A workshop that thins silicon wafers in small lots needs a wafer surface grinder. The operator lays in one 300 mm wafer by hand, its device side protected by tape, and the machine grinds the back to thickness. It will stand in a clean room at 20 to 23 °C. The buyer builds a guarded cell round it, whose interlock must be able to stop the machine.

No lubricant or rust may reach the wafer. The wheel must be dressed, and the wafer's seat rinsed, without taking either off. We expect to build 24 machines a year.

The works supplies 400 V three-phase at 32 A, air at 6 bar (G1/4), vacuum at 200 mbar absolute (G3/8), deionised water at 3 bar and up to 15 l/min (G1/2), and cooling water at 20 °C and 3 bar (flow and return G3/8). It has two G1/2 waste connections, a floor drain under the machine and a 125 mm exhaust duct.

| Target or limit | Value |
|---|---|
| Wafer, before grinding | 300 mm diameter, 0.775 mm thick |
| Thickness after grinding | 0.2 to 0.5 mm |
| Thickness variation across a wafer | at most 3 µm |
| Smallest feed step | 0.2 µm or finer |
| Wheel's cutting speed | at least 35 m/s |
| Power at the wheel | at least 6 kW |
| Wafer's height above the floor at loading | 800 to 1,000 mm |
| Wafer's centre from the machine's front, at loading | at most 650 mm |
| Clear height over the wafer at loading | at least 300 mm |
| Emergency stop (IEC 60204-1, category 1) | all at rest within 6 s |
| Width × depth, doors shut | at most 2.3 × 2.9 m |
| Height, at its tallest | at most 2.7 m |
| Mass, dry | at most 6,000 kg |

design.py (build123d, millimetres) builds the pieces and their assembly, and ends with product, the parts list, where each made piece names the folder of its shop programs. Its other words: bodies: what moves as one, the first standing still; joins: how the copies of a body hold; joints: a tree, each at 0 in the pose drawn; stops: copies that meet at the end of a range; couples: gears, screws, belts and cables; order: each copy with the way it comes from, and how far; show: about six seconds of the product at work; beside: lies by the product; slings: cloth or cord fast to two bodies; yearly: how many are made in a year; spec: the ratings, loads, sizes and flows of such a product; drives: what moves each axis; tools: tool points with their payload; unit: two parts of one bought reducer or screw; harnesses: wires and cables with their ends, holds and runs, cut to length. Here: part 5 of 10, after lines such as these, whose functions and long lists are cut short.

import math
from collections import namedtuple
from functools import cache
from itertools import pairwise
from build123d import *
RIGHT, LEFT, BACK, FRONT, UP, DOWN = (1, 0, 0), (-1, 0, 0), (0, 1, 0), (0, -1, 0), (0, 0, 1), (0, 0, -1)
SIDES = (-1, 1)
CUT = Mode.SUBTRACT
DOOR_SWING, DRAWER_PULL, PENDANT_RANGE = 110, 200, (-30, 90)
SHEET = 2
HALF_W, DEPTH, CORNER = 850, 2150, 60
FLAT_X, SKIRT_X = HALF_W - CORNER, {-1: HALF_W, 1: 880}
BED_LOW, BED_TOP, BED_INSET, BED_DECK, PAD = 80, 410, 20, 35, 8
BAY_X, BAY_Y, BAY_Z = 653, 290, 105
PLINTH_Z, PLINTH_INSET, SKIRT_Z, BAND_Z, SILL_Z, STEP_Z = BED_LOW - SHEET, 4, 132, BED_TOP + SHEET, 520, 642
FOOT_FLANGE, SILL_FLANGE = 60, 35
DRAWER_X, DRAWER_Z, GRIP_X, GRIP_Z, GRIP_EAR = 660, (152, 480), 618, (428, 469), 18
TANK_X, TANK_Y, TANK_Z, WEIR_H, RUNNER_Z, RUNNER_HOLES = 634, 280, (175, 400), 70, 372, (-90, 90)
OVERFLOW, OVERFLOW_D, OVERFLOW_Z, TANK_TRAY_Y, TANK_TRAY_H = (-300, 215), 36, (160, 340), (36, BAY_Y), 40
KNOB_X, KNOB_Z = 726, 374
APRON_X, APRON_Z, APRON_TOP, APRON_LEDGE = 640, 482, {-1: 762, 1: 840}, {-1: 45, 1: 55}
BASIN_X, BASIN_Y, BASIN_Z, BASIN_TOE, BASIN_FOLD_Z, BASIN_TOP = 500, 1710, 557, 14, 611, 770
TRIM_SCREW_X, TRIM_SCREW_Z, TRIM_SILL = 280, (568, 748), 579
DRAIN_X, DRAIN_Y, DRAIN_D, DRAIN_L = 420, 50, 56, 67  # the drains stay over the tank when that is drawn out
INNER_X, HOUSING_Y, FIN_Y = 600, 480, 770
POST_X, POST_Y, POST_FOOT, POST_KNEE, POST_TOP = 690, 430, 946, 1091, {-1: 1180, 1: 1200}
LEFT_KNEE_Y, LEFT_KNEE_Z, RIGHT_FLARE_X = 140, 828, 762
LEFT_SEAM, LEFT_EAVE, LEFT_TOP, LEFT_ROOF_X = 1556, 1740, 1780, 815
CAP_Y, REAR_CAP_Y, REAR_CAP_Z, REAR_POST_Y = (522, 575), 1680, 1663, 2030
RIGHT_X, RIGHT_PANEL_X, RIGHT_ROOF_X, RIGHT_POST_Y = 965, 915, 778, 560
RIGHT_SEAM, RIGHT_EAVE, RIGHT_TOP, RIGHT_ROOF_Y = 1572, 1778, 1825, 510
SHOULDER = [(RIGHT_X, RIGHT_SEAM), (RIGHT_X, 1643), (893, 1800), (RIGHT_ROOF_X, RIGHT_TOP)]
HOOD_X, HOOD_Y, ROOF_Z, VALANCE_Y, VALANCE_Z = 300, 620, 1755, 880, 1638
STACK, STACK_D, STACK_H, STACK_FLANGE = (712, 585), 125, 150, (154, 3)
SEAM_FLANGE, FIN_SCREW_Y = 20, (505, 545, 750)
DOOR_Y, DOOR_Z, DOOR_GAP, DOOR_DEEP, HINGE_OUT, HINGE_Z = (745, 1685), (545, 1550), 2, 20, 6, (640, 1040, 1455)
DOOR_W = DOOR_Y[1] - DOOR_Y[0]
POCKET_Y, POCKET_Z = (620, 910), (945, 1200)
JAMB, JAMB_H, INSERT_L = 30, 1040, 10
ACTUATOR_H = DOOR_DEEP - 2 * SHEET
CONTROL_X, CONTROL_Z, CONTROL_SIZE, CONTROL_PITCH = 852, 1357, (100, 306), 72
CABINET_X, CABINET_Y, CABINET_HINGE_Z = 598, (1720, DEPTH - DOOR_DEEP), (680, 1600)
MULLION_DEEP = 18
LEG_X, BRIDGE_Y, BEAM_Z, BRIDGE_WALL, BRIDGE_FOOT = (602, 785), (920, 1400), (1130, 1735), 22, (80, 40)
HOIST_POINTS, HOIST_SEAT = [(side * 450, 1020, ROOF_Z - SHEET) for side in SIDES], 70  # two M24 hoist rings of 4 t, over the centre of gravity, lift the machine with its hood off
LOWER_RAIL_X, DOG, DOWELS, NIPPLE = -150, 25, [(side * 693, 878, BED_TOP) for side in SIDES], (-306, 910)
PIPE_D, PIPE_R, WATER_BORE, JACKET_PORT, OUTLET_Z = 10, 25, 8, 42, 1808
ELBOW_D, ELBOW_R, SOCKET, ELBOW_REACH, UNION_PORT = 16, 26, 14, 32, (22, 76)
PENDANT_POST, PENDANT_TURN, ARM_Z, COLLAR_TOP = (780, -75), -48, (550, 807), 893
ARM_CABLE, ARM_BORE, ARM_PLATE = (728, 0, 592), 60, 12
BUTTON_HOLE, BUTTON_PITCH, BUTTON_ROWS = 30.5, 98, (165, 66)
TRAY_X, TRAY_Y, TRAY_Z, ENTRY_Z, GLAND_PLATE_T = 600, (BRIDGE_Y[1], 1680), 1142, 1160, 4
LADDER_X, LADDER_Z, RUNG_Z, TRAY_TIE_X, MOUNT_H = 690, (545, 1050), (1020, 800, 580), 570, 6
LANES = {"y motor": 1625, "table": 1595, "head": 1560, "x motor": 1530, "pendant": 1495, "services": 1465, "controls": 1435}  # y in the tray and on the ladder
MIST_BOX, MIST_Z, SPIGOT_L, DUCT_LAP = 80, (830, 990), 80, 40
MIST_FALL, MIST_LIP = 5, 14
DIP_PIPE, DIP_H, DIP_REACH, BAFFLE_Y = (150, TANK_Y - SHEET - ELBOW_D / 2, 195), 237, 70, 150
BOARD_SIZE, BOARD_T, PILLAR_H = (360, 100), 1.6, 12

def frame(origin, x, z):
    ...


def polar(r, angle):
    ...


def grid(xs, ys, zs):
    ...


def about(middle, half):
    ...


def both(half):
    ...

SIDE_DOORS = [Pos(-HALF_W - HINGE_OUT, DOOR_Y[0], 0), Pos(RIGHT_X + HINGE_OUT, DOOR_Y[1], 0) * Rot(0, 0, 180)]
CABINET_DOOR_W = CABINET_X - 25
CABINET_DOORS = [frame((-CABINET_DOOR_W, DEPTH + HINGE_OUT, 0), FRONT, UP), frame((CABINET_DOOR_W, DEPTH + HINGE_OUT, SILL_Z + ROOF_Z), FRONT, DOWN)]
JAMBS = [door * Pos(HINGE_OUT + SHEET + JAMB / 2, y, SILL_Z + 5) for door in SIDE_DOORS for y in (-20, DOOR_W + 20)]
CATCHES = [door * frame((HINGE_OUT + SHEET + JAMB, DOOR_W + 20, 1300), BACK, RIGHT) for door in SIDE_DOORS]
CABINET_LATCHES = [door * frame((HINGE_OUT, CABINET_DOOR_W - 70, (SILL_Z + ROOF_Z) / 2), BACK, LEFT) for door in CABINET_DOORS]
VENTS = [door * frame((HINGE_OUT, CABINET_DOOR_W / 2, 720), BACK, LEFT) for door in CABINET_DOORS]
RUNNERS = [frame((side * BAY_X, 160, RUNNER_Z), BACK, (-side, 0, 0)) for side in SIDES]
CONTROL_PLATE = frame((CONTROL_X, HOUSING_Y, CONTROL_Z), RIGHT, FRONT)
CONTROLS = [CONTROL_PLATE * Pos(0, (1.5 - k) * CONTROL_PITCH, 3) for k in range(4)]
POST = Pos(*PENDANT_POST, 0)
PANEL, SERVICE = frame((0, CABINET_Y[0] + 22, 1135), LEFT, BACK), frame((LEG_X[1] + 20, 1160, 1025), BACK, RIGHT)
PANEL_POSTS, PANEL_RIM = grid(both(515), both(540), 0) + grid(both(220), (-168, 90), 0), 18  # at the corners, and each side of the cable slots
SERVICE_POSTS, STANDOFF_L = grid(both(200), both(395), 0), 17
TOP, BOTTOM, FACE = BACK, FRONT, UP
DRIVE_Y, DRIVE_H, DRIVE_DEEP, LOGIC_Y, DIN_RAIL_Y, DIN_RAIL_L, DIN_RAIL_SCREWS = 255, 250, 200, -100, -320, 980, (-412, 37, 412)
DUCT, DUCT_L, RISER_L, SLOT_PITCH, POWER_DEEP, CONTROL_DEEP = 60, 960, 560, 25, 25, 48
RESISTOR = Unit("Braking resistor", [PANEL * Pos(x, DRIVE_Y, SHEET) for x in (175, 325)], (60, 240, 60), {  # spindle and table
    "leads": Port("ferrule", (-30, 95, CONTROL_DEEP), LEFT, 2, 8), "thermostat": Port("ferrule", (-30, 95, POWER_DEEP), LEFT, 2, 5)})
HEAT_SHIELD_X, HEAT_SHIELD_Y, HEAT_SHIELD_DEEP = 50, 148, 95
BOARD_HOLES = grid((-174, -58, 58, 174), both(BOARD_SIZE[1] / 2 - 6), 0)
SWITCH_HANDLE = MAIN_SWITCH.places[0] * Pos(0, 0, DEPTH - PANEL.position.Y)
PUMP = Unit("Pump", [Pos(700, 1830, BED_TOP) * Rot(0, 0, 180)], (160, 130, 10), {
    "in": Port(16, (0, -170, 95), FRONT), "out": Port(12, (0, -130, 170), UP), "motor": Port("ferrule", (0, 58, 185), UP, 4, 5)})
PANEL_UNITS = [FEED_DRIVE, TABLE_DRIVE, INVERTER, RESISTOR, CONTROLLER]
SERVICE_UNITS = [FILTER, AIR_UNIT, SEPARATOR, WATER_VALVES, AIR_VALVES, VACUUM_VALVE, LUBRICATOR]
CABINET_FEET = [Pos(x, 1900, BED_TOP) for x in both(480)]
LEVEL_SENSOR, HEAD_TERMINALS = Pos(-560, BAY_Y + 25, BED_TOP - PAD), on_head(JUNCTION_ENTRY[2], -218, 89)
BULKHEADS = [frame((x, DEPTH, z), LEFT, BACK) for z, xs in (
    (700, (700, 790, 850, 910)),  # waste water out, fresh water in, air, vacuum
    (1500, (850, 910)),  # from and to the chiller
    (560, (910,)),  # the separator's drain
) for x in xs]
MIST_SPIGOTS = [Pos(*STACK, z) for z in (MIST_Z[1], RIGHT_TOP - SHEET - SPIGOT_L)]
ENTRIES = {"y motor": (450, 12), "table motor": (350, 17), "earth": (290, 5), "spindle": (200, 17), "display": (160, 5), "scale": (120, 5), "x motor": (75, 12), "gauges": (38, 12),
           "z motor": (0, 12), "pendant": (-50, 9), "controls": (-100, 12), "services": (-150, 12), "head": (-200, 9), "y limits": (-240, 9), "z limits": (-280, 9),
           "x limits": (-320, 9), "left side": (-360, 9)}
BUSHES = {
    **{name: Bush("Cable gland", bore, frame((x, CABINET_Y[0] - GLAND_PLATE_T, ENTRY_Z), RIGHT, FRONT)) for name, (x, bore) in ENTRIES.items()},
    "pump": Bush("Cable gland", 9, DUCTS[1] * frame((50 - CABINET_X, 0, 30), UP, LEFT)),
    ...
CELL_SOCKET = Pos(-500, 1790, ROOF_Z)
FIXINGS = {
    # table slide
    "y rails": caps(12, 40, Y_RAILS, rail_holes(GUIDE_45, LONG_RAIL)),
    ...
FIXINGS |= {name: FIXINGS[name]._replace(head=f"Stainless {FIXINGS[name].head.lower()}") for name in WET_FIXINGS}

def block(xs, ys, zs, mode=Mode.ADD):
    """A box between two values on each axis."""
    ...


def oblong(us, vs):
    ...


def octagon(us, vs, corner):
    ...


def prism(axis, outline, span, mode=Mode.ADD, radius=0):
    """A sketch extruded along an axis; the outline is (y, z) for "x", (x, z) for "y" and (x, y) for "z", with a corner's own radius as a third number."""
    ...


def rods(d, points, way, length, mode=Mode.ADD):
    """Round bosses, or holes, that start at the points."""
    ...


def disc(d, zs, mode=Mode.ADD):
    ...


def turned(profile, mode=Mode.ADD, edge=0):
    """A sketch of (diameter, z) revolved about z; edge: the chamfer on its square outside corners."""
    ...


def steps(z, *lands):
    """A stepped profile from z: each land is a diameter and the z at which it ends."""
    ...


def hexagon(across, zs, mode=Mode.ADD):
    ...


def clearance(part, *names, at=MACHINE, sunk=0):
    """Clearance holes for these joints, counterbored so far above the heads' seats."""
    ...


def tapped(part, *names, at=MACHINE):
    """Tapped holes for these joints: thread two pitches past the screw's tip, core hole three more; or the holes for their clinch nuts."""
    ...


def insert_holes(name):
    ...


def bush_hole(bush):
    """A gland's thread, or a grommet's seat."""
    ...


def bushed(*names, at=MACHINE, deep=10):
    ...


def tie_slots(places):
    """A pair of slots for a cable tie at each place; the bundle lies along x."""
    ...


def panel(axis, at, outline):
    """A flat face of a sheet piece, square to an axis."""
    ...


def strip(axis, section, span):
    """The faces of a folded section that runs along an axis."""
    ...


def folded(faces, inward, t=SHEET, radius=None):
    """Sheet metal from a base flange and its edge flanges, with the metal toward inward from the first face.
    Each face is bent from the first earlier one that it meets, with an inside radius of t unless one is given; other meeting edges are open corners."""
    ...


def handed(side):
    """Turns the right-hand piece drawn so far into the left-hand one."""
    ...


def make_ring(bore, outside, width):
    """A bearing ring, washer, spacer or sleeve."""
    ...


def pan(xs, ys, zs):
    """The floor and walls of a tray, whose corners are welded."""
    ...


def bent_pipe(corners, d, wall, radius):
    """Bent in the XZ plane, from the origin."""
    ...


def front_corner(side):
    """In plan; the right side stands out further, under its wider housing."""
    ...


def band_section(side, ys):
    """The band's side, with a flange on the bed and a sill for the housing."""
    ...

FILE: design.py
def make_right_front_band():
    """Its top is a ledge beside the narrower step."""
    (side, corner, end), back = front_corner(1), HOUSING_Y - 1
    face = [(corner[0], BAND_Z), (corner[0], SILL_Z), (end[0], SILL_Z), (end[0], SILL_Z - 3), (APRON_X + 1, SILL_Z - 3), (APRON_X + 1, BAND_Z)]
    with BuildPart() as part:
        folded([*band_section(1, (CORNER, back))[:2], *strip("z", [side, corner], (BAND_Z, SILL_Z)), panel("y", 0, face),
                panel("z", SILL_Z, [(side[0], back), side, corner, end, (end[0], back)])], LEFT)
        clearance(part, "front bands")
        tapped(part, "steps")
    return part.part


def make_rear_band():
    with BuildPart() as part:
        folded(strip("x", [(DEPTH - 18, SILL_Z), (DEPTH, SILL_Z), (DEPTH, BAND_Z), (DEPTH - FOOT_FLANGE, BAND_Z)], both(FLAT_X)), DOWN)
        bushed("rear band")
        clearance(part, "rear band")
    return part.part


def corner_step(side):
    """The left one is flush with its band; the right one stands on the band's ledge, with its foot turned out."""
    x, foot, low = (HALF_W, -SILL_FLANGE, SILL_Z) if side < 0 else (FLAT_X, SILL_FLANGE, SILL_Z + SHEET)
    plan, zs = [(x, HOUSING_Y - 1), *([(x, CORNER)] if side < 0 else []), (FLAT_X, 0), (APRON_X, 0)], (low, STEP_Z)
    with BuildPart() as part:
        folded([*strip("z", plan + [(APRON_X, 40)], zs), panel("z", STEP_Z, plan + [(APRON_X, HOUSING_Y - 1)]),
                panel("z", low, oblong((x + foot, x), (CORNER, HOUSING_Y - 1)))], LEFT)
        handed(side)
        clearance(part, "steps")
        if side > 0:
            clearance(part, "pendant arm", "arm plate")
            rods(30, [ARM_CABLE], BACK, SHEET, CUT)
        tapped(part, "apron left" if side < 0 else "apron right")
    return part.part


def make_left_step():
    return corner_step(-1)


def make_right_step():
    return corner_step(1)


def left_cheek_x(y):
    """The left cheek draws in toward the apron."""
    return -APRON_X - (POST_X - APRON_X) * y / LEFT_KNEE_Y


def make_apron():
    """Frames the basin's front; the right post ends higher than the left."""
    x, sill, left, right = BASIN_X + 1, TRIM_SILL, APRON_TOP[-1], APRON_TOP[1]
    flare = (RIGHT_FLARE_X, APRON_LEDGE[1])
    face = [(-APRON_X, APRON_Z), (APRON_X, APRON_Z), (APRON_X, right), (x, right), (x, sill), (-x, sill), (-x, left), (-APRON_X, left)]
    with BuildPart() as part:
        folded([panel("y", 0, face), *[panel("x", side * APRON_X, oblong((0, 40), (APRON_Z, STEP_Z - 8))) for side in SIDES],
                *strip("z", [(APRON_X, 0), flare], (STEP_Z + 1, right)), panel("z", APRON_Z, oblong(both(x - 12), (0, 16))),
                panel("z", left, [(-APRON_X, 0), (-x, 0), (-x, APRON_LEDGE[-1]), (left_cheek_x(APRON_LEDGE[-1]) + 2.2, APRON_LEDGE[-1]), (1 - APRON_X, 4)]),
                panel("z", right, [(x, 0), (APRON_X, 0), flare, (x, APRON_LEDGE[1])]), panel("x", x, oblong((0, APRON_LEDGE[1]), (BASIN_TOP - 60, right)))], BACK)
        clearance(part, "apron left", "apron right")
        tapped(part, "basin trims")
    return part.part


def cheek_profile(side):
    """From the housing down the post and the slope to the apron."""
    knee = [(LEFT_KNEE_Y, LEFT_KNEE_Z)] if side < 0 else []
    return [(HOUSING_Y - 1, POST_TOP[side] - 2), (HOUSING_Y - 18, POST_TOP[side] - 2), (POST_Y, POST_KNEE), (POST_Y, POST_FOOT), *knee, (APRON_LEDGE[side], APRON_TOP[side])]


def make_left_cheek_top():
    profile, inner, outer = cheek_profile(-1), -INNER_X - SHEET, SHEET - POST_X
    with BuildPart() as part:
        folded([*strip("x", profile[:-1], (outer, inner)),
                [(outer, *profile[-2]), (inner, *profile[-2]), (inner, *profile[-1]), (left_cheek_x(profile[-1][0]) + 2.2, *profile[-1])]], DOWN)
    return part.part


def make_right_cheek_top():
    profile, inner, outer = cheek_profile(1), INNER_X + SHEET, POST_X - SHEET
    relief = [a + (b - a) / 150 for a, b in zip(profile[-1], profile[-2])]
    slope = [(outer - 0.3, *profile[-2]), (inner, *profile[-2]), (inner, *profile[-1]), (RIGHT_FLARE_X - 8, *profile[-1]), (RIGHT_FLARE_X - 8, *relief), (RIGHT_FLARE_X - 2.78, *relief)]
    with BuildPart() as part:
        folded([*strip("x", profile[:-1], (inner, outer)), slope], DOWN)
    return part.part


def make_left_cheek_side():
    profile, low = cheek_profile(-1), STEP_Z + 1
    nose = [(LEFT_KNEE_Y, low), *profile[-2:], (5, APRON_TOP[-1]), (5, low)]
    with BuildPart() as part:
        folded([panel("x", -POST_X, [*profile[:-1], (LEFT_KNEE_Y, low), (HOUSING_Y - 1, low)]), [(left_cheek_x(y), y, z) for y, z in nose]], RIGHT)
    return part.part


def make_right_cheek_side():
    profile, low = cheek_profile(1), STEP_Z + 1
    end = (RIGHT_FLARE_X - 0.4, APRON_LEDGE[1] + 2)
    with BuildPart() as part:
        folded([panel("x", POST_X, [*profile[:-1], (POST_Y, low), (HOUSING_Y - 1, low)]),
                [(POST_X, POST_Y, low), (POST_X, POST_Y, POST_FOOT), (*end, APRON_TOP[1]), (*end, low)]], LEFT)
    return part.part


def make_cheek_lug():
    """Steadies the left post's top on the housing."""
    top = POST_TOP[-1]
    with BuildPart() as part:
        block((-POST_X - 38, -POST_X), (HOUSING_Y - 12, HOUSING_Y), (top - 28, top))
        fillet(part.edges().filter_by(Axis.Y).group_by(Axis.X)[0], 8)
    return part.part


def cheek_lining(side):
    with BuildPart() as part:
        prism("x", [*cheek_profile(side), (APRON_LEDGE[side], STEP_Z), (HOUSING_Y - 1, STEP_Z)], (side * INNER_X, side * (INNER_X + SHEET)))
    return part.part


def make_left_cheek_lining():
    return cheek_lining(-1)


def make_right_cheek_lining():
    return cheek_lining(1)


def make_basin_trim():
    """Runs down both sides of the basin's front and along its foot."""
    top = APRON_TOP[-1] + 4
    half = [(BASIN_X + 17, BASIN_Z), (BASIN_X + 17, top), (BASIN_X + 1, top), (BASIN_X + 1, TRIM_SILL)]
    with BuildPart() as part:
        prism("y", half + [(-x, z) for x, z in reversed(half)], (-SHEET, 0), radius=2)
        clearance(part, "basin trims")
    return part.part


def make_rest_pad():
    with BuildPart() as part:
        prism("z", oblong(both(45), both(16)), (0, 12), radius=5)
    return part.part


def make_drawer_front():
    (low, top), neck = DRAWER_Z, APRON_X - 2
    half = [(DRAWER_X, low), (DRAWER_X, BED_TOP), (neck, BED_TOP), (neck, top)]
    with BuildPart() as part:
        folded([panel("y", 0, half + [(-x, z) for x, z in reversed(half)]), panel("z", top, oblong(both(neck), (0, 26))),
                *[panel("x", x, oblong((0, 26), (low, BED_TOP))) for x in both(DRAWER_X)]], BACK)
        prism("y", oblong(both(GRIP_X), GRIP_Z), (0, SHEET), CUT, 2)
        block(both(DRAWER_X), (11.7, 14.6), (KNOB_Z - 56, KNOB_Z + 10), CUT)  # slots for the latches' cams
        clearance(part, "drawer grip")
    return part.part


def make_drawer_grip():
    xs, zs, deep = both(GRIP_X + SHEET), (GRIP_Z[0] - SHEET, GRIP_Z[1] + 6), 32
    with BuildPart() as part:
        folded([panel("y", deep, oblong(xs, zs)), *[panel("z", z, oblong(xs, (SHEET, deep))) for z in zs], *[panel("x", x, oblong((2 * SHEET, deep), zs)) for x in xs],
                *[panel("y", 2 * SHEET, oblong((x, side * (GRIP_X + GRIP_EAR)), zs)) for side, x in zip(SIDES, xs)]], FRONT)
        tapped(part, "drawer grip")
    return part.part


def make_tank():
    """The sump for used water: the pump empties it into the works' slurry drain as the level sensor asks, and before it is drawn out"""
    xs, ys = both(TANK_X), (SHEET, TANK_Y)
    with BuildPart() as part:  # corners welded tight
        folded([panel("z", TANK_Z[0], oblong(xs, ys)), *[panel("x", x, oblong(ys, TANK_Z)) for x in xs], *[panel("y", y, oblong(xs, TANK_Z)) for y in ys]], UP)
        rods(OVERFLOW_D + 2 * SHEET, [(*OVERFLOW, TANK_Z[0])], UP, SHEET, CUT)
        clearance(part, "tank")
    return part.part


def make_tank_baffle():
    """Keeps chips and broken wafers, which fall from the basin's drains, away from the pump"""
    with BuildPart() as part:
        prism("y", oblong(both(TANK_X - SHEET), (TANK_Z[0] + SHEET, TANK_Z[0] + WEIR_H)), (BAFFLE_Y, BAFFLE_Y + SHEET), radius=3)
    return part.part


def make_overflow_pipe():
    """If pump or sensor fails, it passes the whole flow with 10 of head, 22 under the runners' screws"""
    return make_ring(OVERFLOW_D, OVERFLOW_D + 2 * SHEET, OVERFLOW_Z[1] - OVERFLOW_Z[0])


def make_tank_tray():
    """Lies in the bay under the tank and its overflow, and lifts out for cleaning; its spout stands through the bed, over the works' floor drain"""
    with BuildPart() as part:
        folded(pan(both(BAY_X - 8), TANK_TRAY_Y, (BAY_Z, BAY_Z + TANK_TRAY_H)), UP)
        rods(DRAIN_D, [(*OVERFLOW, BAY_Z)], UP, SHEET, CUT)
    return part.part


def dip_corners():
    return [(0, 0), (0, DIP_H), (DIP_REACH, DIP_H)]


def make_dip_pipe():
    return bent_pipe(dip_corners(), ELBOW_D, 2, ELBOW_R)


def make_hose_union():
    with BuildPart() as part:
        turned([*steps(-SOCKET, (26, 0), (22, 8), (26, 26)), *steps(26, (ELBOW_D, 8), (WATER_BORE, 0), (ELBOW_D, -SOCKET))])
    return part.part


def make_level_sensor():
    """Looks down into the tank over its back wall."""
    with BuildPart() as part:
        block(both(22), both(12), (0, 4))
        block(both(10), (-75, 12), (4, 32))
        rods(16, [(0, -62, 4)], DOWN, 2)
        clearance(part, "level sensor", at=LEVEL_SENSOR)
    return part.part


@cache
def make_runner_track():
    with BuildPart() as part:
        block(both(125), both(26.5), (0, 16))
        block(both(125), both(19), (2, 16), CUT)
        clearance(part, "runners", at=RUNNERS[0])
    return part.part


@cache
def make_runner_slide():
    with BuildPart() as part:
        block(both(125), both(18.95), (6.5, BAY_X - TANK_X))
        rods(6, grid(RUNNER_HOLES, 0, 0), UP, BAY_X - TANK_X, CUT)
    return part.part


@cache
def make_latch_body():
    with BuildPart() as part:
        turned([(10.1, -11), *steps(-11, (30, 0), (46, 5)), (10.1, 5)])
    return part.part


@cache
def make_latch_knob():
    with BuildPart() as part:
        turned([(0, -12), *steps(-12, (10, 5.1), (30, 10), (42, 22)), (36, 26), (0, 26)])
        rods(7, [(0, 0, 16)], (-3, -1, 0), 30)
        with Locations((-30, -10, 16)):
            Sphere(7)
        block(both(3.5), both(3.5), (-13.8, -12))
        disc(5, (-14, 0), CUT)
    return part.part


@cache
def make_lock_insert():
    """Only the electrician's double-bit key turns it"""
    with BuildPart() as part:
        turned([(0, -12), *steps(-12, (10, 5.1), (26, 6)), (18, 12), *steps(12, (9, 6.5), (5, 12)), (0, 12)])
        for side in SIDES:
            block((side * 4, side * 8), both(1), (6.5, 12), CUT)
        block(both(3.5), both(3.5), (-13.8, -12))
        disc(5, (-14, 0), CUT)
    return part.part


def latch_cam(section):
    with BuildPart() as part:
        folded(strip("y", section, both(10)), DOWN)
        block(both(3.6), both(3.6), (-14, -12), CUT)
    return part.part


@cache
def make_drawer_cam():
    return latch_cam([(-12, -12), (76, -12)])


@cache
def make_cabinet_cam():
    behind = -DOOR_DEEP - MULLION_DEEP - SHEET - 0.3
    return latch_cam([(-12, -12), (16, -12), (34, behind), (52, behind)])


# ---------------------------------------------------------------- side housings

def make_left_front_panel():
    corner, fin = [(-LEFT_ROOF_X, HOUSING_Y), (-HALF_W, HOUSING_Y + 22), (-HALF_W, CAP_Y[0])], POST_TOP[-1]
    face = [(-LEFT_ROOF_X, SILL_Z), (4 - POST_X, SILL_Z), (4 - POST_X, fin), (-INNER_X, fin), (-INNER_X, LEFT_SEAM), (-LEFT_ROOF_X, LEFT_SEAM)]
    with BuildPart() as part:
        folded([panel("y", HOUSING_Y, face), *strip("z", corner, (SILL_Z, LEFT_SEAM)), panel("x", -INNER_X, oblong((HOUSING_Y, FIN_Y), (fin, LEFT_SEAM)))], BACK)
        rods(10, [(-715, HOUSING_Y, 662)], BACK, SHEET, CUT)
    return part.part


def make_left_side_wall():
    ys, roof = (CAP_Y[0], REAR_POST_Y), (CAP_Y[1], REAR_CAP_Y)
    face = [(ys[0], SILL_Z), (ys[1], SILL_Z), (ys[1], REAR_CAP_Z), (roof[1], REAR_CAP_Z), (roof[1], LEFT_EAVE), (roof[0], LEFT_EAVE), (ys[0], LEFT_SEAM)]
    inner = [(roof[0], LEFT_TOP), (roof[1], LEFT_TOP), (roof[1], ROOF_Z - 15), (VALANCE_Y, ROOF_Z - 15), (VALANCE_Y, VALANCE_Z + 2), (FIN_Y, VALANCE_Z + 2), (FIN_Y, LEFT_SEAM),
             (ys[0], LEFT_SEAM), (roof[0], LEFT_EAVE)]
    with BuildPart() as part:
        folded([panel("x", -HALF_W, face), *strip("y", [(-HALF_W, LEFT_EAVE), (-LEFT_ROOF_X, LEFT_TOP), (-INNER_X, LEFT_TOP)], roof), panel("x", -INNER_X, inner),
                panel("z", SILL_Z, oblong((-HALF_W, SILL_FLANGE - HALF_W), ys)), panel("y", ys[1], oblong((-HALF_W, 30 - HALF_W), (SILL_Z, REAR_CAP_Z)))], RIGHT)
        prism("x", oblong((DOOR_Y[0] - 1, DOOR_Y[1]), DOOR_Z), (-HALF_W, SHEET - HALF_W), CUT, 2)
        clearance(part, "left housing", "front cap", "rear cap", "left rear panel")
    return part.part


def make_left_rear_panel():
    plan = [(30 - HALF_W, REAR_POST_Y), (-HALF_W, REAR_POST_Y), (-HALF_W, DEPTH - CORNER), (-FLAT_X, DEPTH), (-INNER_X, DEPTH), (-INNER_X, DEPTH - 30)]
    with BuildPart() as part:
        folded(strip("z", plan, (SILL_Z + 1, REAR_CAP_Z)), BACK)
        tapped(part, "left rear panel")
    return part.part


def make_front_cap():
    """Leans back over the left housing's front; a facet at its foot blends its narrow corner into the panel's wide one."""
    levels = [(LEFT_SEAM + 0.5, HOUSING_Y, CAP_Y[0], HALF_W, 22), (LEFT_SEAM + (LEFT_EAVE - LEFT_SEAM) / 7, HOUSING_Y + 4, CAP_Y[0] + (CAP_Y[1] - CAP_Y[0]) / 7, HALF_W, 9),
              (LEFT_EAVE, HOUSING_Y + 28, CAP_Y[1], HALF_W, 9), (LEFT_TOP, HOUSING_Y + 44, CAP_Y[1], LEFT_ROOF_X, 6)]
    with BuildPart() as part:
        for wall, mode in ((0, Mode.ADD), (4, CUT)):
            plans = [panel("z", z - wall * (k in (0, 3)), [(-INNER_X - wall, front + wall), (1.6 * corner - x + wall, front + wall), (wall - x, front + corner + wall),
                                                      (wall - x, back - 0.5 + wall), (-INNER_X - wall, back - 0.5 + wall)]) for k, (z, front, back, x, corner) in enumerate(levels)]
            add(Solid.make_loft([Wire.make_polygon(plan) for plan in plans], ruled=True), mode=mode)
        block((-790, -625), (CAP_Y[1] - 15, CAP_Y[1] + 26), (LEFT_TOP - 12, LEFT_TOP - SHEET))  # tongue under the roof
        insert_holes("front cap")
    return part.part


def make_rear_cap():
    levels = [(REAR_CAP_Z + 0.5, 0), (LEFT_EAVE, 0), (LEFT_TOP, HALF_W - LEFT_ROOF_X)]
    with BuildPart() as part:
        for wall, mode in ((0, Mode.ADD), (4, CUT)):
            front = REAR_CAP_Y + 0.5 - wall
            plans = [panel("z", z - wall * (k != 1), [(-INNER_X - wall, front), (inset + wall - HALF_W, front), (inset + wall - HALF_W, DEPTH - CORNER - inset - wall),
                                                      (inset + wall - FLAT_X, DEPTH - inset - wall), (-INNER_X - wall, DEPTH - inset - wall)]) for k, (z, inset) in enumerate(levels)]
            add(Solid.make_loft([Wire.make_polygon(plan) for plan in plans], ruled=True), mode=mode)
        block((-790, -625), (REAR_CAP_Y - 26, REAR_CAP_Y + 15), (LEFT_TOP - 12, LEFT_TOP - SHEET))  # tongue under the roof
        insert_holes("rear cap")
    return part.part


def make_right_front_panel():
    fin = POST_TOP[1]
    face = [(RIGHT_ROOF_X, SILL_Z), (POST_X - 4, SILL_Z), (POST_X - 4, fin), (INNER_X, fin), (INNER_X, RIGHT_SEAM), (RIGHT_ROOF_X, RIGHT_SEAM)]
    with BuildPart() as part:
        folded([panel("y", HOUSING_Y, face), panel("x", INNER_X, oblong((HOUSING_Y, FIN_Y), (fin, RIGHT_SEAM))),
                panel("x", RIGHT_ROOF_X, oblong((HOUSING_Y, HOUSING_Y + SEAM_FLANGE), (SILL_Z, RIGHT_SEAM)))], BACK)
        clearance(part, "lap strip")
    return part.part


def make_switch_panel():
    plan = [(RIGHT_ROOF_X, HOUSING_Y + SEAM_FLANGE), (RIGHT_ROOF_X, HOUSING_Y), (RIGHT_PANEL_X, HOUSING_Y), (RIGHT_PANEL_X, HOUSING_Y + 30)]
    with BuildPart() as part:
        folded(strip("z", plan, (SILL_Z, RIGHT_SEAM)), RIGHT)
        rods(BUTTON_HOLE, [control.position for control in CONTROLS], BACK, 6, CUT)
        clearance(part, "corner post front")
        tapped(part, "control plate")
    return part.part


def make_lap_strip():
    """Closes the seam between the right housing and the inner wall from behind"""
    with BuildPart() as part:
        prism("x", oblong((HOUSING_Y + 8, FIN_Y), about(POST_TOP[1], 22)), (LEG_X[0], LEG_X[0] + SHEET), radius=3)
        tapped(part, "lap strip")
    return part.part


def make_corner_post():
    plan = [(RIGHT_PANEL_X, HOUSING_Y + 30), (RIGHT_PANEL_X, HOUSING_Y), (RIGHT_X, HOUSING_Y), (RIGHT_X, RIGHT_POST_Y), (RIGHT_X - 26, RIGHT_POST_Y)]
    ys, notch = (HOUSING_Y + 8, RIGHT_POST_Y - 8), (RIGHT_PANEL_X + 4, HOUSING_Y + 32)
    floor = [(RIGHT_X, ys[0]), (RIGHT_X, ys[1]), (SKIRT_X[1], ys[1]), (SKIRT_X[1], notch[1]), notch, (notch[0], ys[0])]
    with BuildPart() as part:
        folded([*strip("z", plan, (SILL_Z, RIGHT_SEAM)), panel("z", SILL_Z, floor)], RIGHT)
        tapped(part, "corner post front", "corner post side")
    return part.part


def make_right_side_wall():
    """Stands out over the base on its own floor"""
    ys, zs = (RIGHT_POST_Y, DEPTH - SHEET), (SILL_Z, RIGHT_SEAM)
    with BuildPart() as part:
        folded([panel("x", RIGHT_X, oblong(ys, zs)), panel("z", SILL_Z, oblong((HALF_W - SILL_FLANGE, RIGHT_X), ys)), panel("z", RIGHT_SEAM, oblong((RIGHT_X - 32, RIGHT_X), ys)),
                panel("y", ys[0], oblong((RIGHT_X - 26, RIGHT_X), zs))], LEFT)
        prism("x", oblong((DOOR_Y[0], DOOR_Y[1] + 1), DOOR_Z), (RIGHT_X - SHEET, RIGHT_X), CUT, 2)
        clearance(part, "right housing", "sill", "corner post side", "shoulder foot")
    return part.part


def make_right_roof():
    profile, back = [(DEPTH - SHEET, RIGHT_TOP), (RIGHT_ROOF_Y, RIGHT_TOP), (HOUSING_Y, RIGHT_EAVE), (HOUSING_Y, RIGHT_SEAM)], DEPTH - SHEET
    inner = [*profile, (FIN_Y, RIGHT_SEAM), (FIN_Y, ROOF_Z - 15), (back, ROOF_Z - 15)]
    with BuildPart() as part:
        folded([*strip("x", profile, (INNER_X, RIGHT_ROOF_X)), panel("x", INNER_X, inner), panel("x", RIGHT_ROOF_X, oblong((RIGHT_ROOF_Y, back), (RIGHT_TOP - 34, RIGHT_TOP)))], DOWN)
        prism("x", oblong((HOOD_Y + 5, FIN_Y), (RIGHT_SEAM, ROOF_Z - 15)), (INNER_X, INNER_X + SHEET), CUT)
        rods(STACK_D - 5, [(*STACK, RIGHT_TOP)], DOWN, SHEET, CUT)
        clearance(part, "shoulder top")
        tapped(part, "exhaust stub")
    return part.part


def make_shoulder():
    with BuildPart() as part:
        folded(strip("y", [(RIGHT_X - 32, RIGHT_SEAM), *SHOULDER, (RIGHT_ROOF_X, RIGHT_TOP - 34)], (HOUSING_Y + SHEET, DEPTH - SHEET)), UP)
        tapped(part, "shoulder foot", "shoulder top")
    return part.part


@cache
def make_shoulder_end():
    with BuildPart() as part:
        prism("y", [*SHOULDER, (RIGHT_ROOF_X, RIGHT_SEAM)], (0, SHEET), radius=3)
    return part.part


def make_right_rear_panel():
    face = [(INNER_X, SILL_Z), (RIGHT_X, SILL_Z), (RIGHT_X, RIGHT_SEAM), (RIGHT_ROOF_X, RIGHT_SEAM), (RIGHT_ROOF_X, RIGHT_TOP), (INNER_X, RIGHT_TOP)]
    with BuildPart() as part:
        folded([panel("y", DEPTH, face), panel("x", INNER_X, oblong((DEPTH - 30, DEPTH), (SILL_Z, ROOF_Z - 25)))], FRONT)
        rods(24.5, [place.position for place in BULKHEADS], FRONT, SHEET, CUT)
    return part.part


def make_exhaust_stub():
    flange, thick = STACK_FLANGE
    with BuildPart() as part:  # duct 125
        turned([(STACK_D - 5, 0), (flange, 0), (flange, thick), (STACK_D + 4, thick), (STACK_D, thick + 6), (STACK_D, STACK_H - 30), (STACK_D - 5, STACK_H - 30)])
        clearance(part, "exhaust stub", at=Pos(*STACK, RIGHT_TOP))
    return part.part


def make_exhaust_sleeve():
    with BuildPart() as part:
        turned([(STACK_D + 5, 0), (STACK_D + 5, 70), *steps(70, (STACK_D + 0.2, 44), (STACK_D - 5, 40), (STACK_D + 0.2, 0))])
    return part.part


def make_mist_box():
    """Draws from behind the right liner; what settles in it runs back"""
    xs, ys = (LEG_X[0], STACK[0] + MIST_BOX), about(STACK[1], MIST_BOX)
    with BuildPart() as part:
        folded([panel("x", xs[1], oblong(ys, MIST_Z)), panel("z", MIST_Z[1], oblong(xs, ys))], LEFT)
        rods(STACK_D - 5, [(*STACK, MIST_Z[1])], DOWN, SHEET, CUT)
    return part.part


@cache
def make_mist_box_plate():
    """The box's ends"""
    with BuildPart() as part:
        prism("z", oblong((LEG_X[0], STACK[0] + MIST_BOX), both(MIST_BOX)), (MIST_BOX, MIST_BOX + SHEET), radius=2)
    return part.part


def make_mist_box_floor():
    """Falls toward the window, through which its lip drips on to the basin's rim"""
    long = round((STACK[0] + MIST_BOX - SHEET - LEG_X[0]) / math.cos(math.radians(MIST_FALL)) - 0.2, 1)
    half = [(-MIST_LIP, MIST_BOX - 24, 3), (0, MIST_BOX - 24, 0), (0, MIST_BOX, 0), (long, MIST_BOX, 0)]
    with BuildPart() as part:
        prism("z", half + [(x, -y, radius) for x, y, radius in reversed(half)], (-SHEET, 0))
    return part.part


@cache
def make_mist_spigot():
    return make_ring(STACK_D - 5, STACK_D, SPIGOT_L)  # duct 125


def make_mist_duct():
    """Ribbed between two plain cuffs."""
    length, pitch = MIST_SPIGOTS[1].position.Z - MIST_Z[1], 25
    ribs = [(STACK_D + d, z + up) for z in range(DUCT_LAP + 5, int(length) - DUCT_LAP - 10, pitch) for d, up in ((3, 0), (9, 4), (3, 8))]
    with BuildPart() as part:
        turned([(STACK_D - 0.4, 0), (STACK_D + 3, 0), *ribs, (STACK_D + 3, length), (STACK_D - 0.4, length)])
    return part.part


@cache
def make_duct_clip():
    with BuildPart() as part:
        turned(oblong((STACK_D + 3, STACK_D + 4.4), both(6)))
        block(both(12), (STACK_D / 2 + 1.7, STACK_D / 2 + 12), both(7))
    return part.part


@cache
def make_bulkhead(port, hose):
    """M24 x 1.5 through the panel, with a pipe thread outside and a push-in socket inside."""
    with BuildPart() as part:
        hexagon(30, (0, 20))
        disc(24, (-24, 0))
        turned([(0, -24), *steps(-24, (hose, -8), (min(WATER_BORE, hose - 2), 6), (port[0], 20)), (0, 20)], CUT)
    return part.part


def make_valance():
    """Front and roof between the housings."""
    xs = both(INNER_X - 1)
    with BuildPart() as part:
        folded([panel("z", ROOF_Z, oblong(xs, (VALANCE_Y, CABINET_Y[0] - 1))), panel("y", VALANCE_Y, oblong((xs[0], HOOD_X - 2), (VALANCE_Z, ROOF_Z)))], DOWN)
        rods(12, [(*NIPPLE, ROOF_Z)], DOWN, SHEET, CUT)
        rods(HOIST_SEAT, HOIST_POINTS, UP, SHEET, CUT)
        bushed("roof")
        clearance(part, "valance", "roof", "hood", "chain tray", "over the roof")
    return part.part


def make_grease_nipple():
    with BuildPart() as part:
        turned([(0, -12), *steps(-12, (10, 24), (7, 28), (10, 34)), (0, 36)])
        hexagon(19, (0, 10))
    return part.part


def make_hood():
    """Over the cross servo and the conduit's end."""
    xs, low, back = (HOOD_X, INNER_X - 1), 1717, BRIDGE_Y[1]
    face = [(xs[0], RIGHT_TOP), (xs[1], RIGHT_TOP), (xs[1], 1596), (507, 1670), (385, 1670), (340, low), (xs[0], low)]
    flank = [(HOOD_Y, RIGHT_TOP), (back, RIGHT_TOP), (back, ROOF_Z + SHEET), (VALANCE_Y - 2, ROOF_Z + SHEET), (VALANCE_Y - 2, low), (HOOD_Y, low)]
    with BuildPart() as part:
        folded([panel("z", RIGHT_TOP, oblong(xs, (HOOD_Y, back))), panel("y", HOOD_Y, face), panel("x", xs[0], flank), panel("y", back, oblong(xs, (ROOF_Z + 1, RIGHT_TOP))),
                panel("z", ROOF_Z + SHEET, oblong((xs[0] - 30, xs[0]), (BRIDGE_Y[0], back)))], DOWN)
        clearance(part, "hood")
    return part.part


@cache
def make_jamb():
    with BuildPart() as part:
        prism("z", oblong(both(JAMB / 2), both(JAMB / 2)), (0, JAMB_H), radius=4)
        prism("z", oblong(both(JAMB / 2 - 2), both(JAMB / 2 - 2)), (0, JAMB_H), CUT, 2)
        tapped(part, "left catch", at=JAMBS[1])
    return part.part


def door_leaf(width, zs):
    xs, ys = (HINGE_OUT, HINGE_OUT + DOOR_DEEP), (DOOR_GAP, width - DOOR_GAP - 1)
    folded([panel("x", xs[0], oblong(ys, zs)), *[panel("y", y, oblong(xs, zs)) for y in ys], *[panel("z", z, oblong(xs, ys)) for z in zs]], RIGHT)


@cache
def make_side_door():
    with BuildPart() as part:
        door_leaf(DOOR_W, (DOOR_Z[0] + DOOR_GAP, DOOR_Z[1] - DOOR_GAP))
        prism("x", oblong(POCKET_Y, POCKET_Z), (HINGE_OUT, HINGE_OUT + SHEET), CUT, 3)
        clearance(part, "left actuator", at=SIDE_DOORS[0])
    return part.part


@cache
def make_door_pocket():
    xs, ys, zs = (HINGE_OUT + SHEET, HINGE_OUT + DOOR_DEEP), (POCKET_Y[0] - 20, POCKET_Y[1] + SHEET), (POCKET_Z[0] - SHEET, POCKET_Z[1] + SHEET)
    with BuildPart() as part:
        folded([panel("x", xs[1], oblong(ys, zs)), *[panel("y", y, oblong(xs, zs)) for y in ys], *[panel("z", z, oblong(xs, ys)) for z in zs]], LEFT)
    return part.part


def hinge_leaf(way):
    return [(0, 0), (HINGE_OUT, 2 * way), (HINGE_OUT, 24 * way), (3, 24 * way), (3, 8 * way), (0, 5 * way)]


@cache
def make_hinge_pin(hand):
    """The frame's half of a weld-on hinge, with the lug that ends the swing."""
    out, along = Vector(polar(HINGE_OUT, hand * DOOR_SWING)), Vector(polar(10, hand * (DOOR_SWING + 90)))
    with BuildPart() as part:
        disc(11.6, (-35, 0))
        disc(7, (0, 28))
        prism("z", hinge_leaf(-hand), (-35, 0))
        prism("z", [(0, 0), out, out + along, along], (-35, 0))
    return part.part


@cache
def make_hinge_socket(hand):
    with BuildPart() as part:
        disc(11.6, (0, 35))
        prism("z", hinge_leaf(hand), (0, 35))
        disc(7.1, (0, 29), CUT)
    return part.part


@cache
def make_door_catch():
    with BuildPart() as part:
        prism("y", [(10, 0), (10, 12), (-40, 12), (-40, -12), (-17, -12), (-17, 0)], both(30))
        clearance(part, "left catch", at=CATCHES[0])
    return part.part


@cache
def make_catch_actuator():
    """Inside the door, 2 before the switch's face"""
    with BuildPart() as part:
        block(both(10), both(30), (0, ACTUATOR_H))
        rods(4, grid(0, both(20), 0), UP, ACTUATOR_H, CUT)
    return part.part


def make_control_plate():
    with BuildPart() as part:
        prism("z", oblong(*(both(size / 2) for size in CONTROL_SIZE)), (0, 3), radius=4)
        with GridLocations(0, CONTROL_PITCH, 1, len(CONTROLS)):
            Hole(BUTTON_HOLE / 2)
        clearance(part, "control plate", at=CONTROL_PLATE)
    return part.part


@cache
def make_switch_body():
    with BuildPart() as part:
        turned([(0, -30), *steps(-30, (26, -14), (30, 0), (42, 5)), (38, 9), (31, 9), (31, 3), (0, 3)])
    return part.part


@cache
def make_button_cap():
    with BuildPart() as part:
        turned([(0, 3), (30.8, 3), (30.8, 11), (27, 13), (0, 14)])
    return part.part


@cache
def make_mushroom():
    with BuildPart() as part:
        turned([(0, 3), (30.8, 3), (30.8, 13), (40, 14), (40, 20), (32, 24), (0, 26)])
    return part.part


def make_key_barrel():
    with BuildPart() as part:
        turned([(0, 3), *steps(3, (30.8, 14), (20, 22)), (0, 22)])
        prism("x", [(-4, 20), (4, 20), (4, 28), (11, 32), (11, 46), (-30, 46), (-30, 36), (-4, 28)], both(1.2))
    return part.part


# ---------------------------------------------------------------- cabinet and services

def make_cabinet_shell():
    (back, front), lip = CABINET_Y, CABINET_DOOR_W + 1
    half = [(CABINET_X, back), (CABINET_X, DEPTH), (lip, DEPTH)]
    with BuildPart() as part:
        folded(strip("z", [(-x, y) for x, y in reversed(half)] + half, (SILL_Z + SHEET, ROOF_Z - SHEET)), FRONT)
        prism("y", entry_outline(18), (back, back + SHEET), CUT, 6)
        bushed("pump")
    return part.part


def entry_outline(margin):
    xs = [x for x, _ in ENTRIES.values()]
    return oblong((min(xs) - margin, max(xs) + margin), about(ENTRY_Z, margin))


def make_gland_plate():
    with BuildPart() as part:
        prism("y", entry_outline(28), (CABINET_Y[0] - GLAND_PLATE_T, CABINET_Y[0]), radius=6)
        bushed(*ENTRIES)
    return part.part


def make_cabinet_floor():
    with BuildPart() as part:
        prism("z", oblong(both(CABINET_X), (CABINET_Y[0], DEPTH)), (SILL_Z, SILL_Z + SHEET), radius=4)
        bushed("cabinet floor")
        clearance(part, "cabinet", "mullion foot")
    return part.part


def make_cabinet_top():
    with BuildPart() as part:
        prism("z", oblong(both(CABINET_X), (CABINET_Y[0], DEPTH)), (ROOF_Z - SHEET, ROOF_Z), radius=4)
        rods(16.5, [CELL_SOCKET.position], DOWN, SHEET, CUT)
        clearance(part, "mullion head")
    return part.part

def make_mullion():
    """Comes out to let the mounting plate pass."""
    y, low, top = CABINET_Y[1], SILL_Z + SHEET, ROOF_Z - SHEET
    with BuildPart() as part:
        flanges = [panel("x", x, oblong((y - MULLION_DEEP, y), (low + 45, top - 45))) for x in both(32)]
        folded([*strip("x", [(y - 36, low), (y, low), (y, top), (y - 36, top)], both(32)), *flanges], UP)
        tapped(part, "mullion foot", "mullion head")
    return part.part


@cache
def make_cabinet_foot():
    high = SILL_Z - BED_TOP
    with BuildPart() as part:
        folded(strip("y", [(35, 0), (-25, 0), (-25, high), (15, high)], both(170)), UP, 3)
        clearance(part, "cabinet feet", at=CABINET_FEET[0])
        tapped(part, "cabinet", at=CABINET_FEET[0])
    return part.part


def cabinet_door(k):
    at = CABINET_DOORS[k]
    vent = (at.inverse() * VENTS[k]).position
    with BuildPart() as part:
        door_leaf(CABINET_DOOR_W, (SILL_Z + 5, ROOF_Z - 5))
        rods(BUTTON_HOLE, [(at.inverse() * CABINET_LATCHES[k]).position], RIGHT, SHEET, CUT)
        block((HINGE_OUT, HINGE_OUT + SHEET), about(vent.Y, 88.5), about(vent.Z, 88.5), CUT)
        tapped(part, f"vent {k + 1}", at=at)
        if k == 0:
            rods(22.5, [(at.inverse() * SWITCH_HANDLE).position], RIGHT, SHEET, CUT)
            tapped(part, "switch handle", at=at)
    return part.part


def make_switch_door():
    return cabinet_door(0)


def make_plain_door():
    return cabinet_door(1)


def make_vent(deep):
    with BuildPart() as part:
        block(both(102), both(102), (0, 8))
        block(both(88), both(88), (-deep, 0))
        with Locations((0, 0, 8)), GridLocations(0, 16, 1, 10):
            Box(165, 8, 10, mode=CUT)
        clearance(part, "vent 1", at=VENTS[0])
    return part.part


@cache
def make_door_seal():
    """Foam tape 4 thick round the leaf's flanges; it closes a gap of 3, and meets the other door's in the middle."""
    ys, zs = (DOOR_GAP, CABINET_DOOR_W - DOOR_GAP - 1), (SILL_Z + 5, ROOF_Z - 5)
    with BuildPart() as part:
        for thick, mode in ((4, Mode.ADD), (0, CUT)):
            prism("x", oblong((ys[0] - thick, min(ys[1] + thick, CABINET_DOOR_W)), (zs[0] - thick, zs[1] + thick)), (HINGE_OUT, HINGE_OUT + 15), mode)
    return part.part


def make_switch_handle():
    """Takes the main switch's shaft as the door shuts."""
    with BuildPart() as part:
        block(both(33), both(33), (0, 4))
        disc(50, (4, 14))
        block(both(7), both(25), (14, 34))
        disc(22, (-20, 0))
        block(both(3.6), both(3.6), (-20, 0), CUT)
        clearance(part, "switch handle", at=SWITCH_HANDLE)
    return part.part


def make_panel_standoff():
    return make_ring(8, 40, STANDOFF_L)  # tapped M8


def make_plate_spacer():
    return make_ring(9, 20, STANDOFF_L)


def make_mounting_plate():
    """Its rim is folded back all round"""
    with BuildPart() as part:
        folded(pan(both(545), both(570), (0, -PANEL_RIM)), DOWN, 3)
        clearance(part, "panel", at=PANEL)
        for xs in ((-475, -265), (-230, 385)):  # the cables come in through these
            prism("z", oblong(xs, about(ENTRY_Z - PANEL.position.Z, 28)), (-3, 0), CUT, 15)
        tapped(part, "din rail", "ducts", "riser duct", "board pillars", "riser corners", "cell lead", *[unit.name for unit in PANEL_UNITS], at=PANEL)
    return part.part


@cache
def make_heat_shield():
    """Lies under a braking resistor, and stands out between it and the wiring duct above"""
    with BuildPart() as part:
        folded(strip("x", [(-HEAT_SHIELD_Y, -SHEET), (HEAT_SHIELD_Y, -SHEET), (HEAT_SHIELD_Y, HEAT_SHIELD_DEEP)], both(HEAT_SHIELD_X)), UP)
        clearance(part, RESISTOR.name, at=RESISTOR.places[0])
    return part.part


def make_service_plate():
    with BuildPart() as part:
        prism("z", oblong(both(225), both(420)), (-3, 0), radius=5)
        clearance(part, "service plate", at=SERVICE)
        tapped(part, "service lane", "supply hoses", *[unit.name for unit in SERVICE_UNITS], at=SERVICE)
    return part.part


def make_interface_board():
    with BuildPart() as part:
        prism("z", oblong(*(both(size / 2) for size in BOARD_SIZE)), (0, BOARD_T))
        rods(4.3, BOARD_HOLES, UP, BOARD_T, CUT)
    return part.part


def make_cable_tray():
    """In the dry room between the bridge and the cabinet; its back is open to the glands."""
    (front, back), zs = TRAY_Y, (TRAY_Z - SHEET, TRAY_Z + 52)
    with BuildPart() as part:
        folded([panel("z", zs[0], oblong(both(TRAY_X), TRAY_Y)), panel("y", front, oblong(both(TRAY_X), zs)),
                *[panel("y", back, oblong((side * (TRAY_X - 110), side * TRAY_X), zs)) for side in SIDES]], UP)
        tie_slots([Pos(TRAY_TIE_X, y, TRAY_Z) for y in LANES.values()] + [Pos(-TRAY_TIE_X, LANES["table"], TRAY_Z)])
        clearance(part, "cable tray")
    return part.part


def make_cable_ladder():
    """Behind the bridge's right leg, from the tray down to the bed."""
    front, back = TRAY_Y
    with BuildPart() as part:
        folded(strip("z", [(LADDER_X - 40, front), (LADDER_X, front), (LADDER_X, back), (LADDER_X - 20, back)], LADDER_Z), BACK)
        tie_slots([frame((LADDER_X, LANES[lane], z), DOWN, RIGHT) for lane in ("y motor", "table", "pendant") for z in RUNG_Z])
        clearance(part, "cable ladder")
    return part.part


@cache
def make_tie_mount(stud):
    with BuildPart() as part:
        prism("z", oblong(both(8), both(6)), (0, MOUNT_H), radius=2)
        block(both(3), both(6), (1.5, 4), CUT)
        if stud:
            disc(5, (-stud, 0))
        else:
            prism("z", oblong(both(12), both(12)), (0, 1.5), radius=2)
    return part.part


def fixed(head):
    return [place for joint in FIXINGS.values() if joint.head == head for place in joint.places]


@cache
def make_board_pillar():
    with BuildPart() as part:
        hexagon(7, (0, PILLAR_H))
        disc(4, (-6, 0))
        disc(4, (PILLAR_H - 8, PILLAR_H), CUT)
    return part.part


@cache
def make_bush(kind, bore, hole):
    with BuildPart() as part:
        if kind == "Grommet":
            turned([(bore, -7), *steps(-7, (hole, 0), (hole + 6, 3)), (bore, 3)])
        else:
            turned([(0, -9), *steps(-9, (hole, 12), (hole + 2, 21)), (hole - 3, 25), (0, 25)])
            for zs in ((0, 5), (10, 17)):
                hexagon(hole + 4, zs)
            disc(bore, (-9, 25), CUT)
    return part.part


def bushes(kind, bore):
    return [bush.place * make_bush(kind, bore, bush_hole(bush)) for bush in BUSHES.values() if bush[:2] == (kind, bore)]


def make_cell_socket():
    with BuildPart() as part:
        turned([(0, -14), *steps(-14, (16, 4), (14, 14), (11, 5)), (0, 5)])
        hexagon(20, (0, 4))
    return part.part


@cache
def make_earth_stud():
    with BuildPart() as part:
        turned([(0, 0), *steps(0, (30, 1.5), (13, 5), (6, 19)), (0, 19)])
    return part.part


def make_earth_bolt(foot):
    with BuildPart() as part:
        hexagon(13, (0, 5))
        disc(6, (-foot, 19))
    return part.part


def unit_lugs(wide, high):
    block(both(min(wide, 40) / 2), both(high / 2 + 20), (0, 3))
    rods(5.5, grid(0, both(high / 2 + 10), 0), UP, 3, CUT)


def port_frame(port):
    """At its mouth, with x along its row."""
    proud = 3 if isinstance(port.by, str) else 5
    return frame(Vector(port.at) + Vector(port.out) * proud, TOP if port.out[0] else RIGHT, port.out)


def unit_ports(unit):
    """Push-in fittings, terminal strips and sockets."""
    for port in unit.ports.values():
        mouth, kind = port_frame(port), str(port.by).split()[0]
        flat = {"ferrule": (port.ways * port.pitch + 2, 12), "RJ45": (16, 14), "D-sub": (31, 13), "IDC": (52, 9)}.get(kind)
        with Locations(mouth):
            if flat:
                Box(*flat, 3, align=(Align.CENTER, Align.CENTER, Align.MAX))
            else:
                Cylinder(port.by / 2 + 3 if kind.isdigit() else 6, (mouth.position - port.at).length, align=(Align.CENTER, Align.CENTER, Align.MAX))
            if kind.isdigit():
                Hole(min(4, port.by / 2), 12)
            if port.ways:
                with GridLocations(port.pitch, 0, port.ways, 1):
                    Hole(min(4, 0.35 * port.pitch), 8)


def make_box_unit(unit):
    """A drive, controller or valve block on two lugs."""
    wide, high, deep = unit.size
    with BuildPart() as part:
        prism("z", oblong(both(wide / 2), both(high / 2)), (0, deep), radius=4)
        block(both(wide / 2), (-high / 2, high / 7 - high / 2), (deep - 20, deep), CUT)
        if high == DRIVE_H:  # the heat sink's air ways
            with Locations((0, 0, 78)), GridLocations(8, 0, wide // 8 - 1, 1):
                Box(5, high, 36, mode=CUT)
        unit_lugs(wide, high)
        unit_ports(unit)
    return part.part


def make_bowl_unit(unit):
    """A filter, separator or lubricator: a ported head over a bowl."""
    wide, high, deep = unit.size
    with BuildPart() as part:
        block(both(wide / 2), (high / 2 - 55, high / 2), (0, deep))
        rods(wide - 6, [(0, high / 2 - 55, deep - wide / 2)], FRONT, high - 65)
        unit_lugs(wide, high)
        unit_ports(unit)
    return part.part


def placed(unit, piece):
    return [place * piece for place in unit.places]


def din_section(play=0):
    half = [(13.5 + play, 0), (13.5 + play, 6.5 - play), (17.5 + play, 6.5 - play), (17.5 + play, 7.5), (12.5, 7.5), (12.5, 1)]
    return half + [(-y, z) for y, z in reversed(half)]


def make_din_rail():
    with BuildPart() as part:  # EN 60715, 35 x 7.5
        prism("x", din_section(), both(DIN_RAIL_L / 2))
        rods(5.5, grid(DIN_RAIL_SCREWS, 0, 0), UP, 1, CUT)
    return part.part


def make_rail_unit(unit, shaft=0):
    (wide, high, deep), power = unit.size, unit.ports["top"]
    half = [(high / 2, 4), (high / 2, 0.7 * deep), (high / 4, 0.7 * deep), (high / 4, deep)]
    with BuildPart() as part:
        prism("x", half + [(-y, z) for y, z in reversed(half)], both(wide / 2))
        block(both(wide), both(17.5), (6.5, 7.5), CUT)
        block(both(wide), both(16.9), (4, 7.5), CUT)
        with Locations((0, 0, 0.7 * deep)), GridLocations(power.pitch, 0.75 * high, power.ways, 2):  # the terminals' screws
            Hole(min(3.5, 0.35 * power.pitch), 3)
        if shaft:
            block(both(3), both(3), (deep, shaft))
        unit_ports(unit)
    return part.part


@cache
def make_duct(length):
    with BuildPart() as part:
        block(both(length / 2), both(DUCT / 2), (0, DUCT))
        block(both(length / 2), both(DUCT / 2 - 2), (2, DUCT), CUT)
        with Locations((0, 0, DUCT / 2 + 4)), GridLocations(SLOT_PITCH, 0, 2 * ((length // 2 - 15) // SLOT_PITCH) + 1, 1):
            Box(16, DUCT, DUCT, mode=CUT)
        rods(5.5, grid((40 - length / 2, 0, length / 2 - 40), 0, 0), UP, 2, CUT)
    return part.part


def make_pump():
    wide, long, foot = PUMP.size
    with BuildPart() as part:
        block(both(wide / 2), both(long / 2), (0, foot))
        block(both(35), both(55), (foot, 50))
        rods(112, [(0, -70, 95)], BACK, 190)  # motor
        rods(96, [(0, -70, 95)], FRONT, 100)  # stages
        rods(34, [(0, -130, 95)], UP, 75)  # outlet
        block(both(40), (-10, 70), (140, 185))  # terminal box
        unit_ports(PUMP)
        clearance(part, "pump", at=PUMP.places[0])
    return part.part


# ---------------------------------------------------------------- pendant

def make_pendant_stand():
    """Carries the arm's load past the cover to the bed"""
    with BuildPart() as part:
        folded(strip("x", [(SHEET, STEP_Z - 6), (SHEET, BAND_Z), (125, BAND_Z)], (655, FLAT_X - 6)), BACK, 8, radius=12)
        clearance(part, "right corner panel", "pendant arm")
        tapped(part, "arm plate")
        rods(30, [ARM_CABLE], BACK, 10, CUT)
    return part.part


def arm_outlines():
    """Of the plate in (x, z), and of the post and the whole arm in (x, y), with their corners' radii."""
    x, back = PENDANT_POST[0], -PENDANT_POST[1]
    post = [(*corner, 8) for corner in octagon(both(48), both(48), 18)]
    web = [(2, 48, 10), (0, back - ARM_PLATE, 0), (0, back, 0), (657 - x, back, 0), (657 - x, back - ARM_PLATE, 0), (684 - x, back - ARM_PLATE, 9), (684 - x, back - 40, 0)]
    return oblong((657 - x, 0), (SILL_Z + 7, STEP_Z)), post, post[:5] + web + post[7:]


def make_pendant_arm():
    (x, y), (low, top) = PENDANT_POST, ARM_Z
    plate, post, whole = arm_outlines()
    with BuildPart() as part:
        prism("y", plate, (-y - ARM_PLATE, -y))
        prism("z", whole, (low, STEP_Z))
        prism("z", post, ARM_Z)
        fillet(part.edges().filter_by(Axis.Y).group_by(Axis.X)[0], 5)
        disc(ARM_BORE, (low + 20, top), CUT)  # cable way
        inward = Vector(x - ARM_CABLE[0], y).normalized()
        rods(24, [Vector(ARM_CABLE) - POST.position - inward * 10], inward, 90, CUT)
        clearance(part, "arm plate", at=POST)
        tapped(part, "pendant arm", "collar", at=POST)
    return part.part
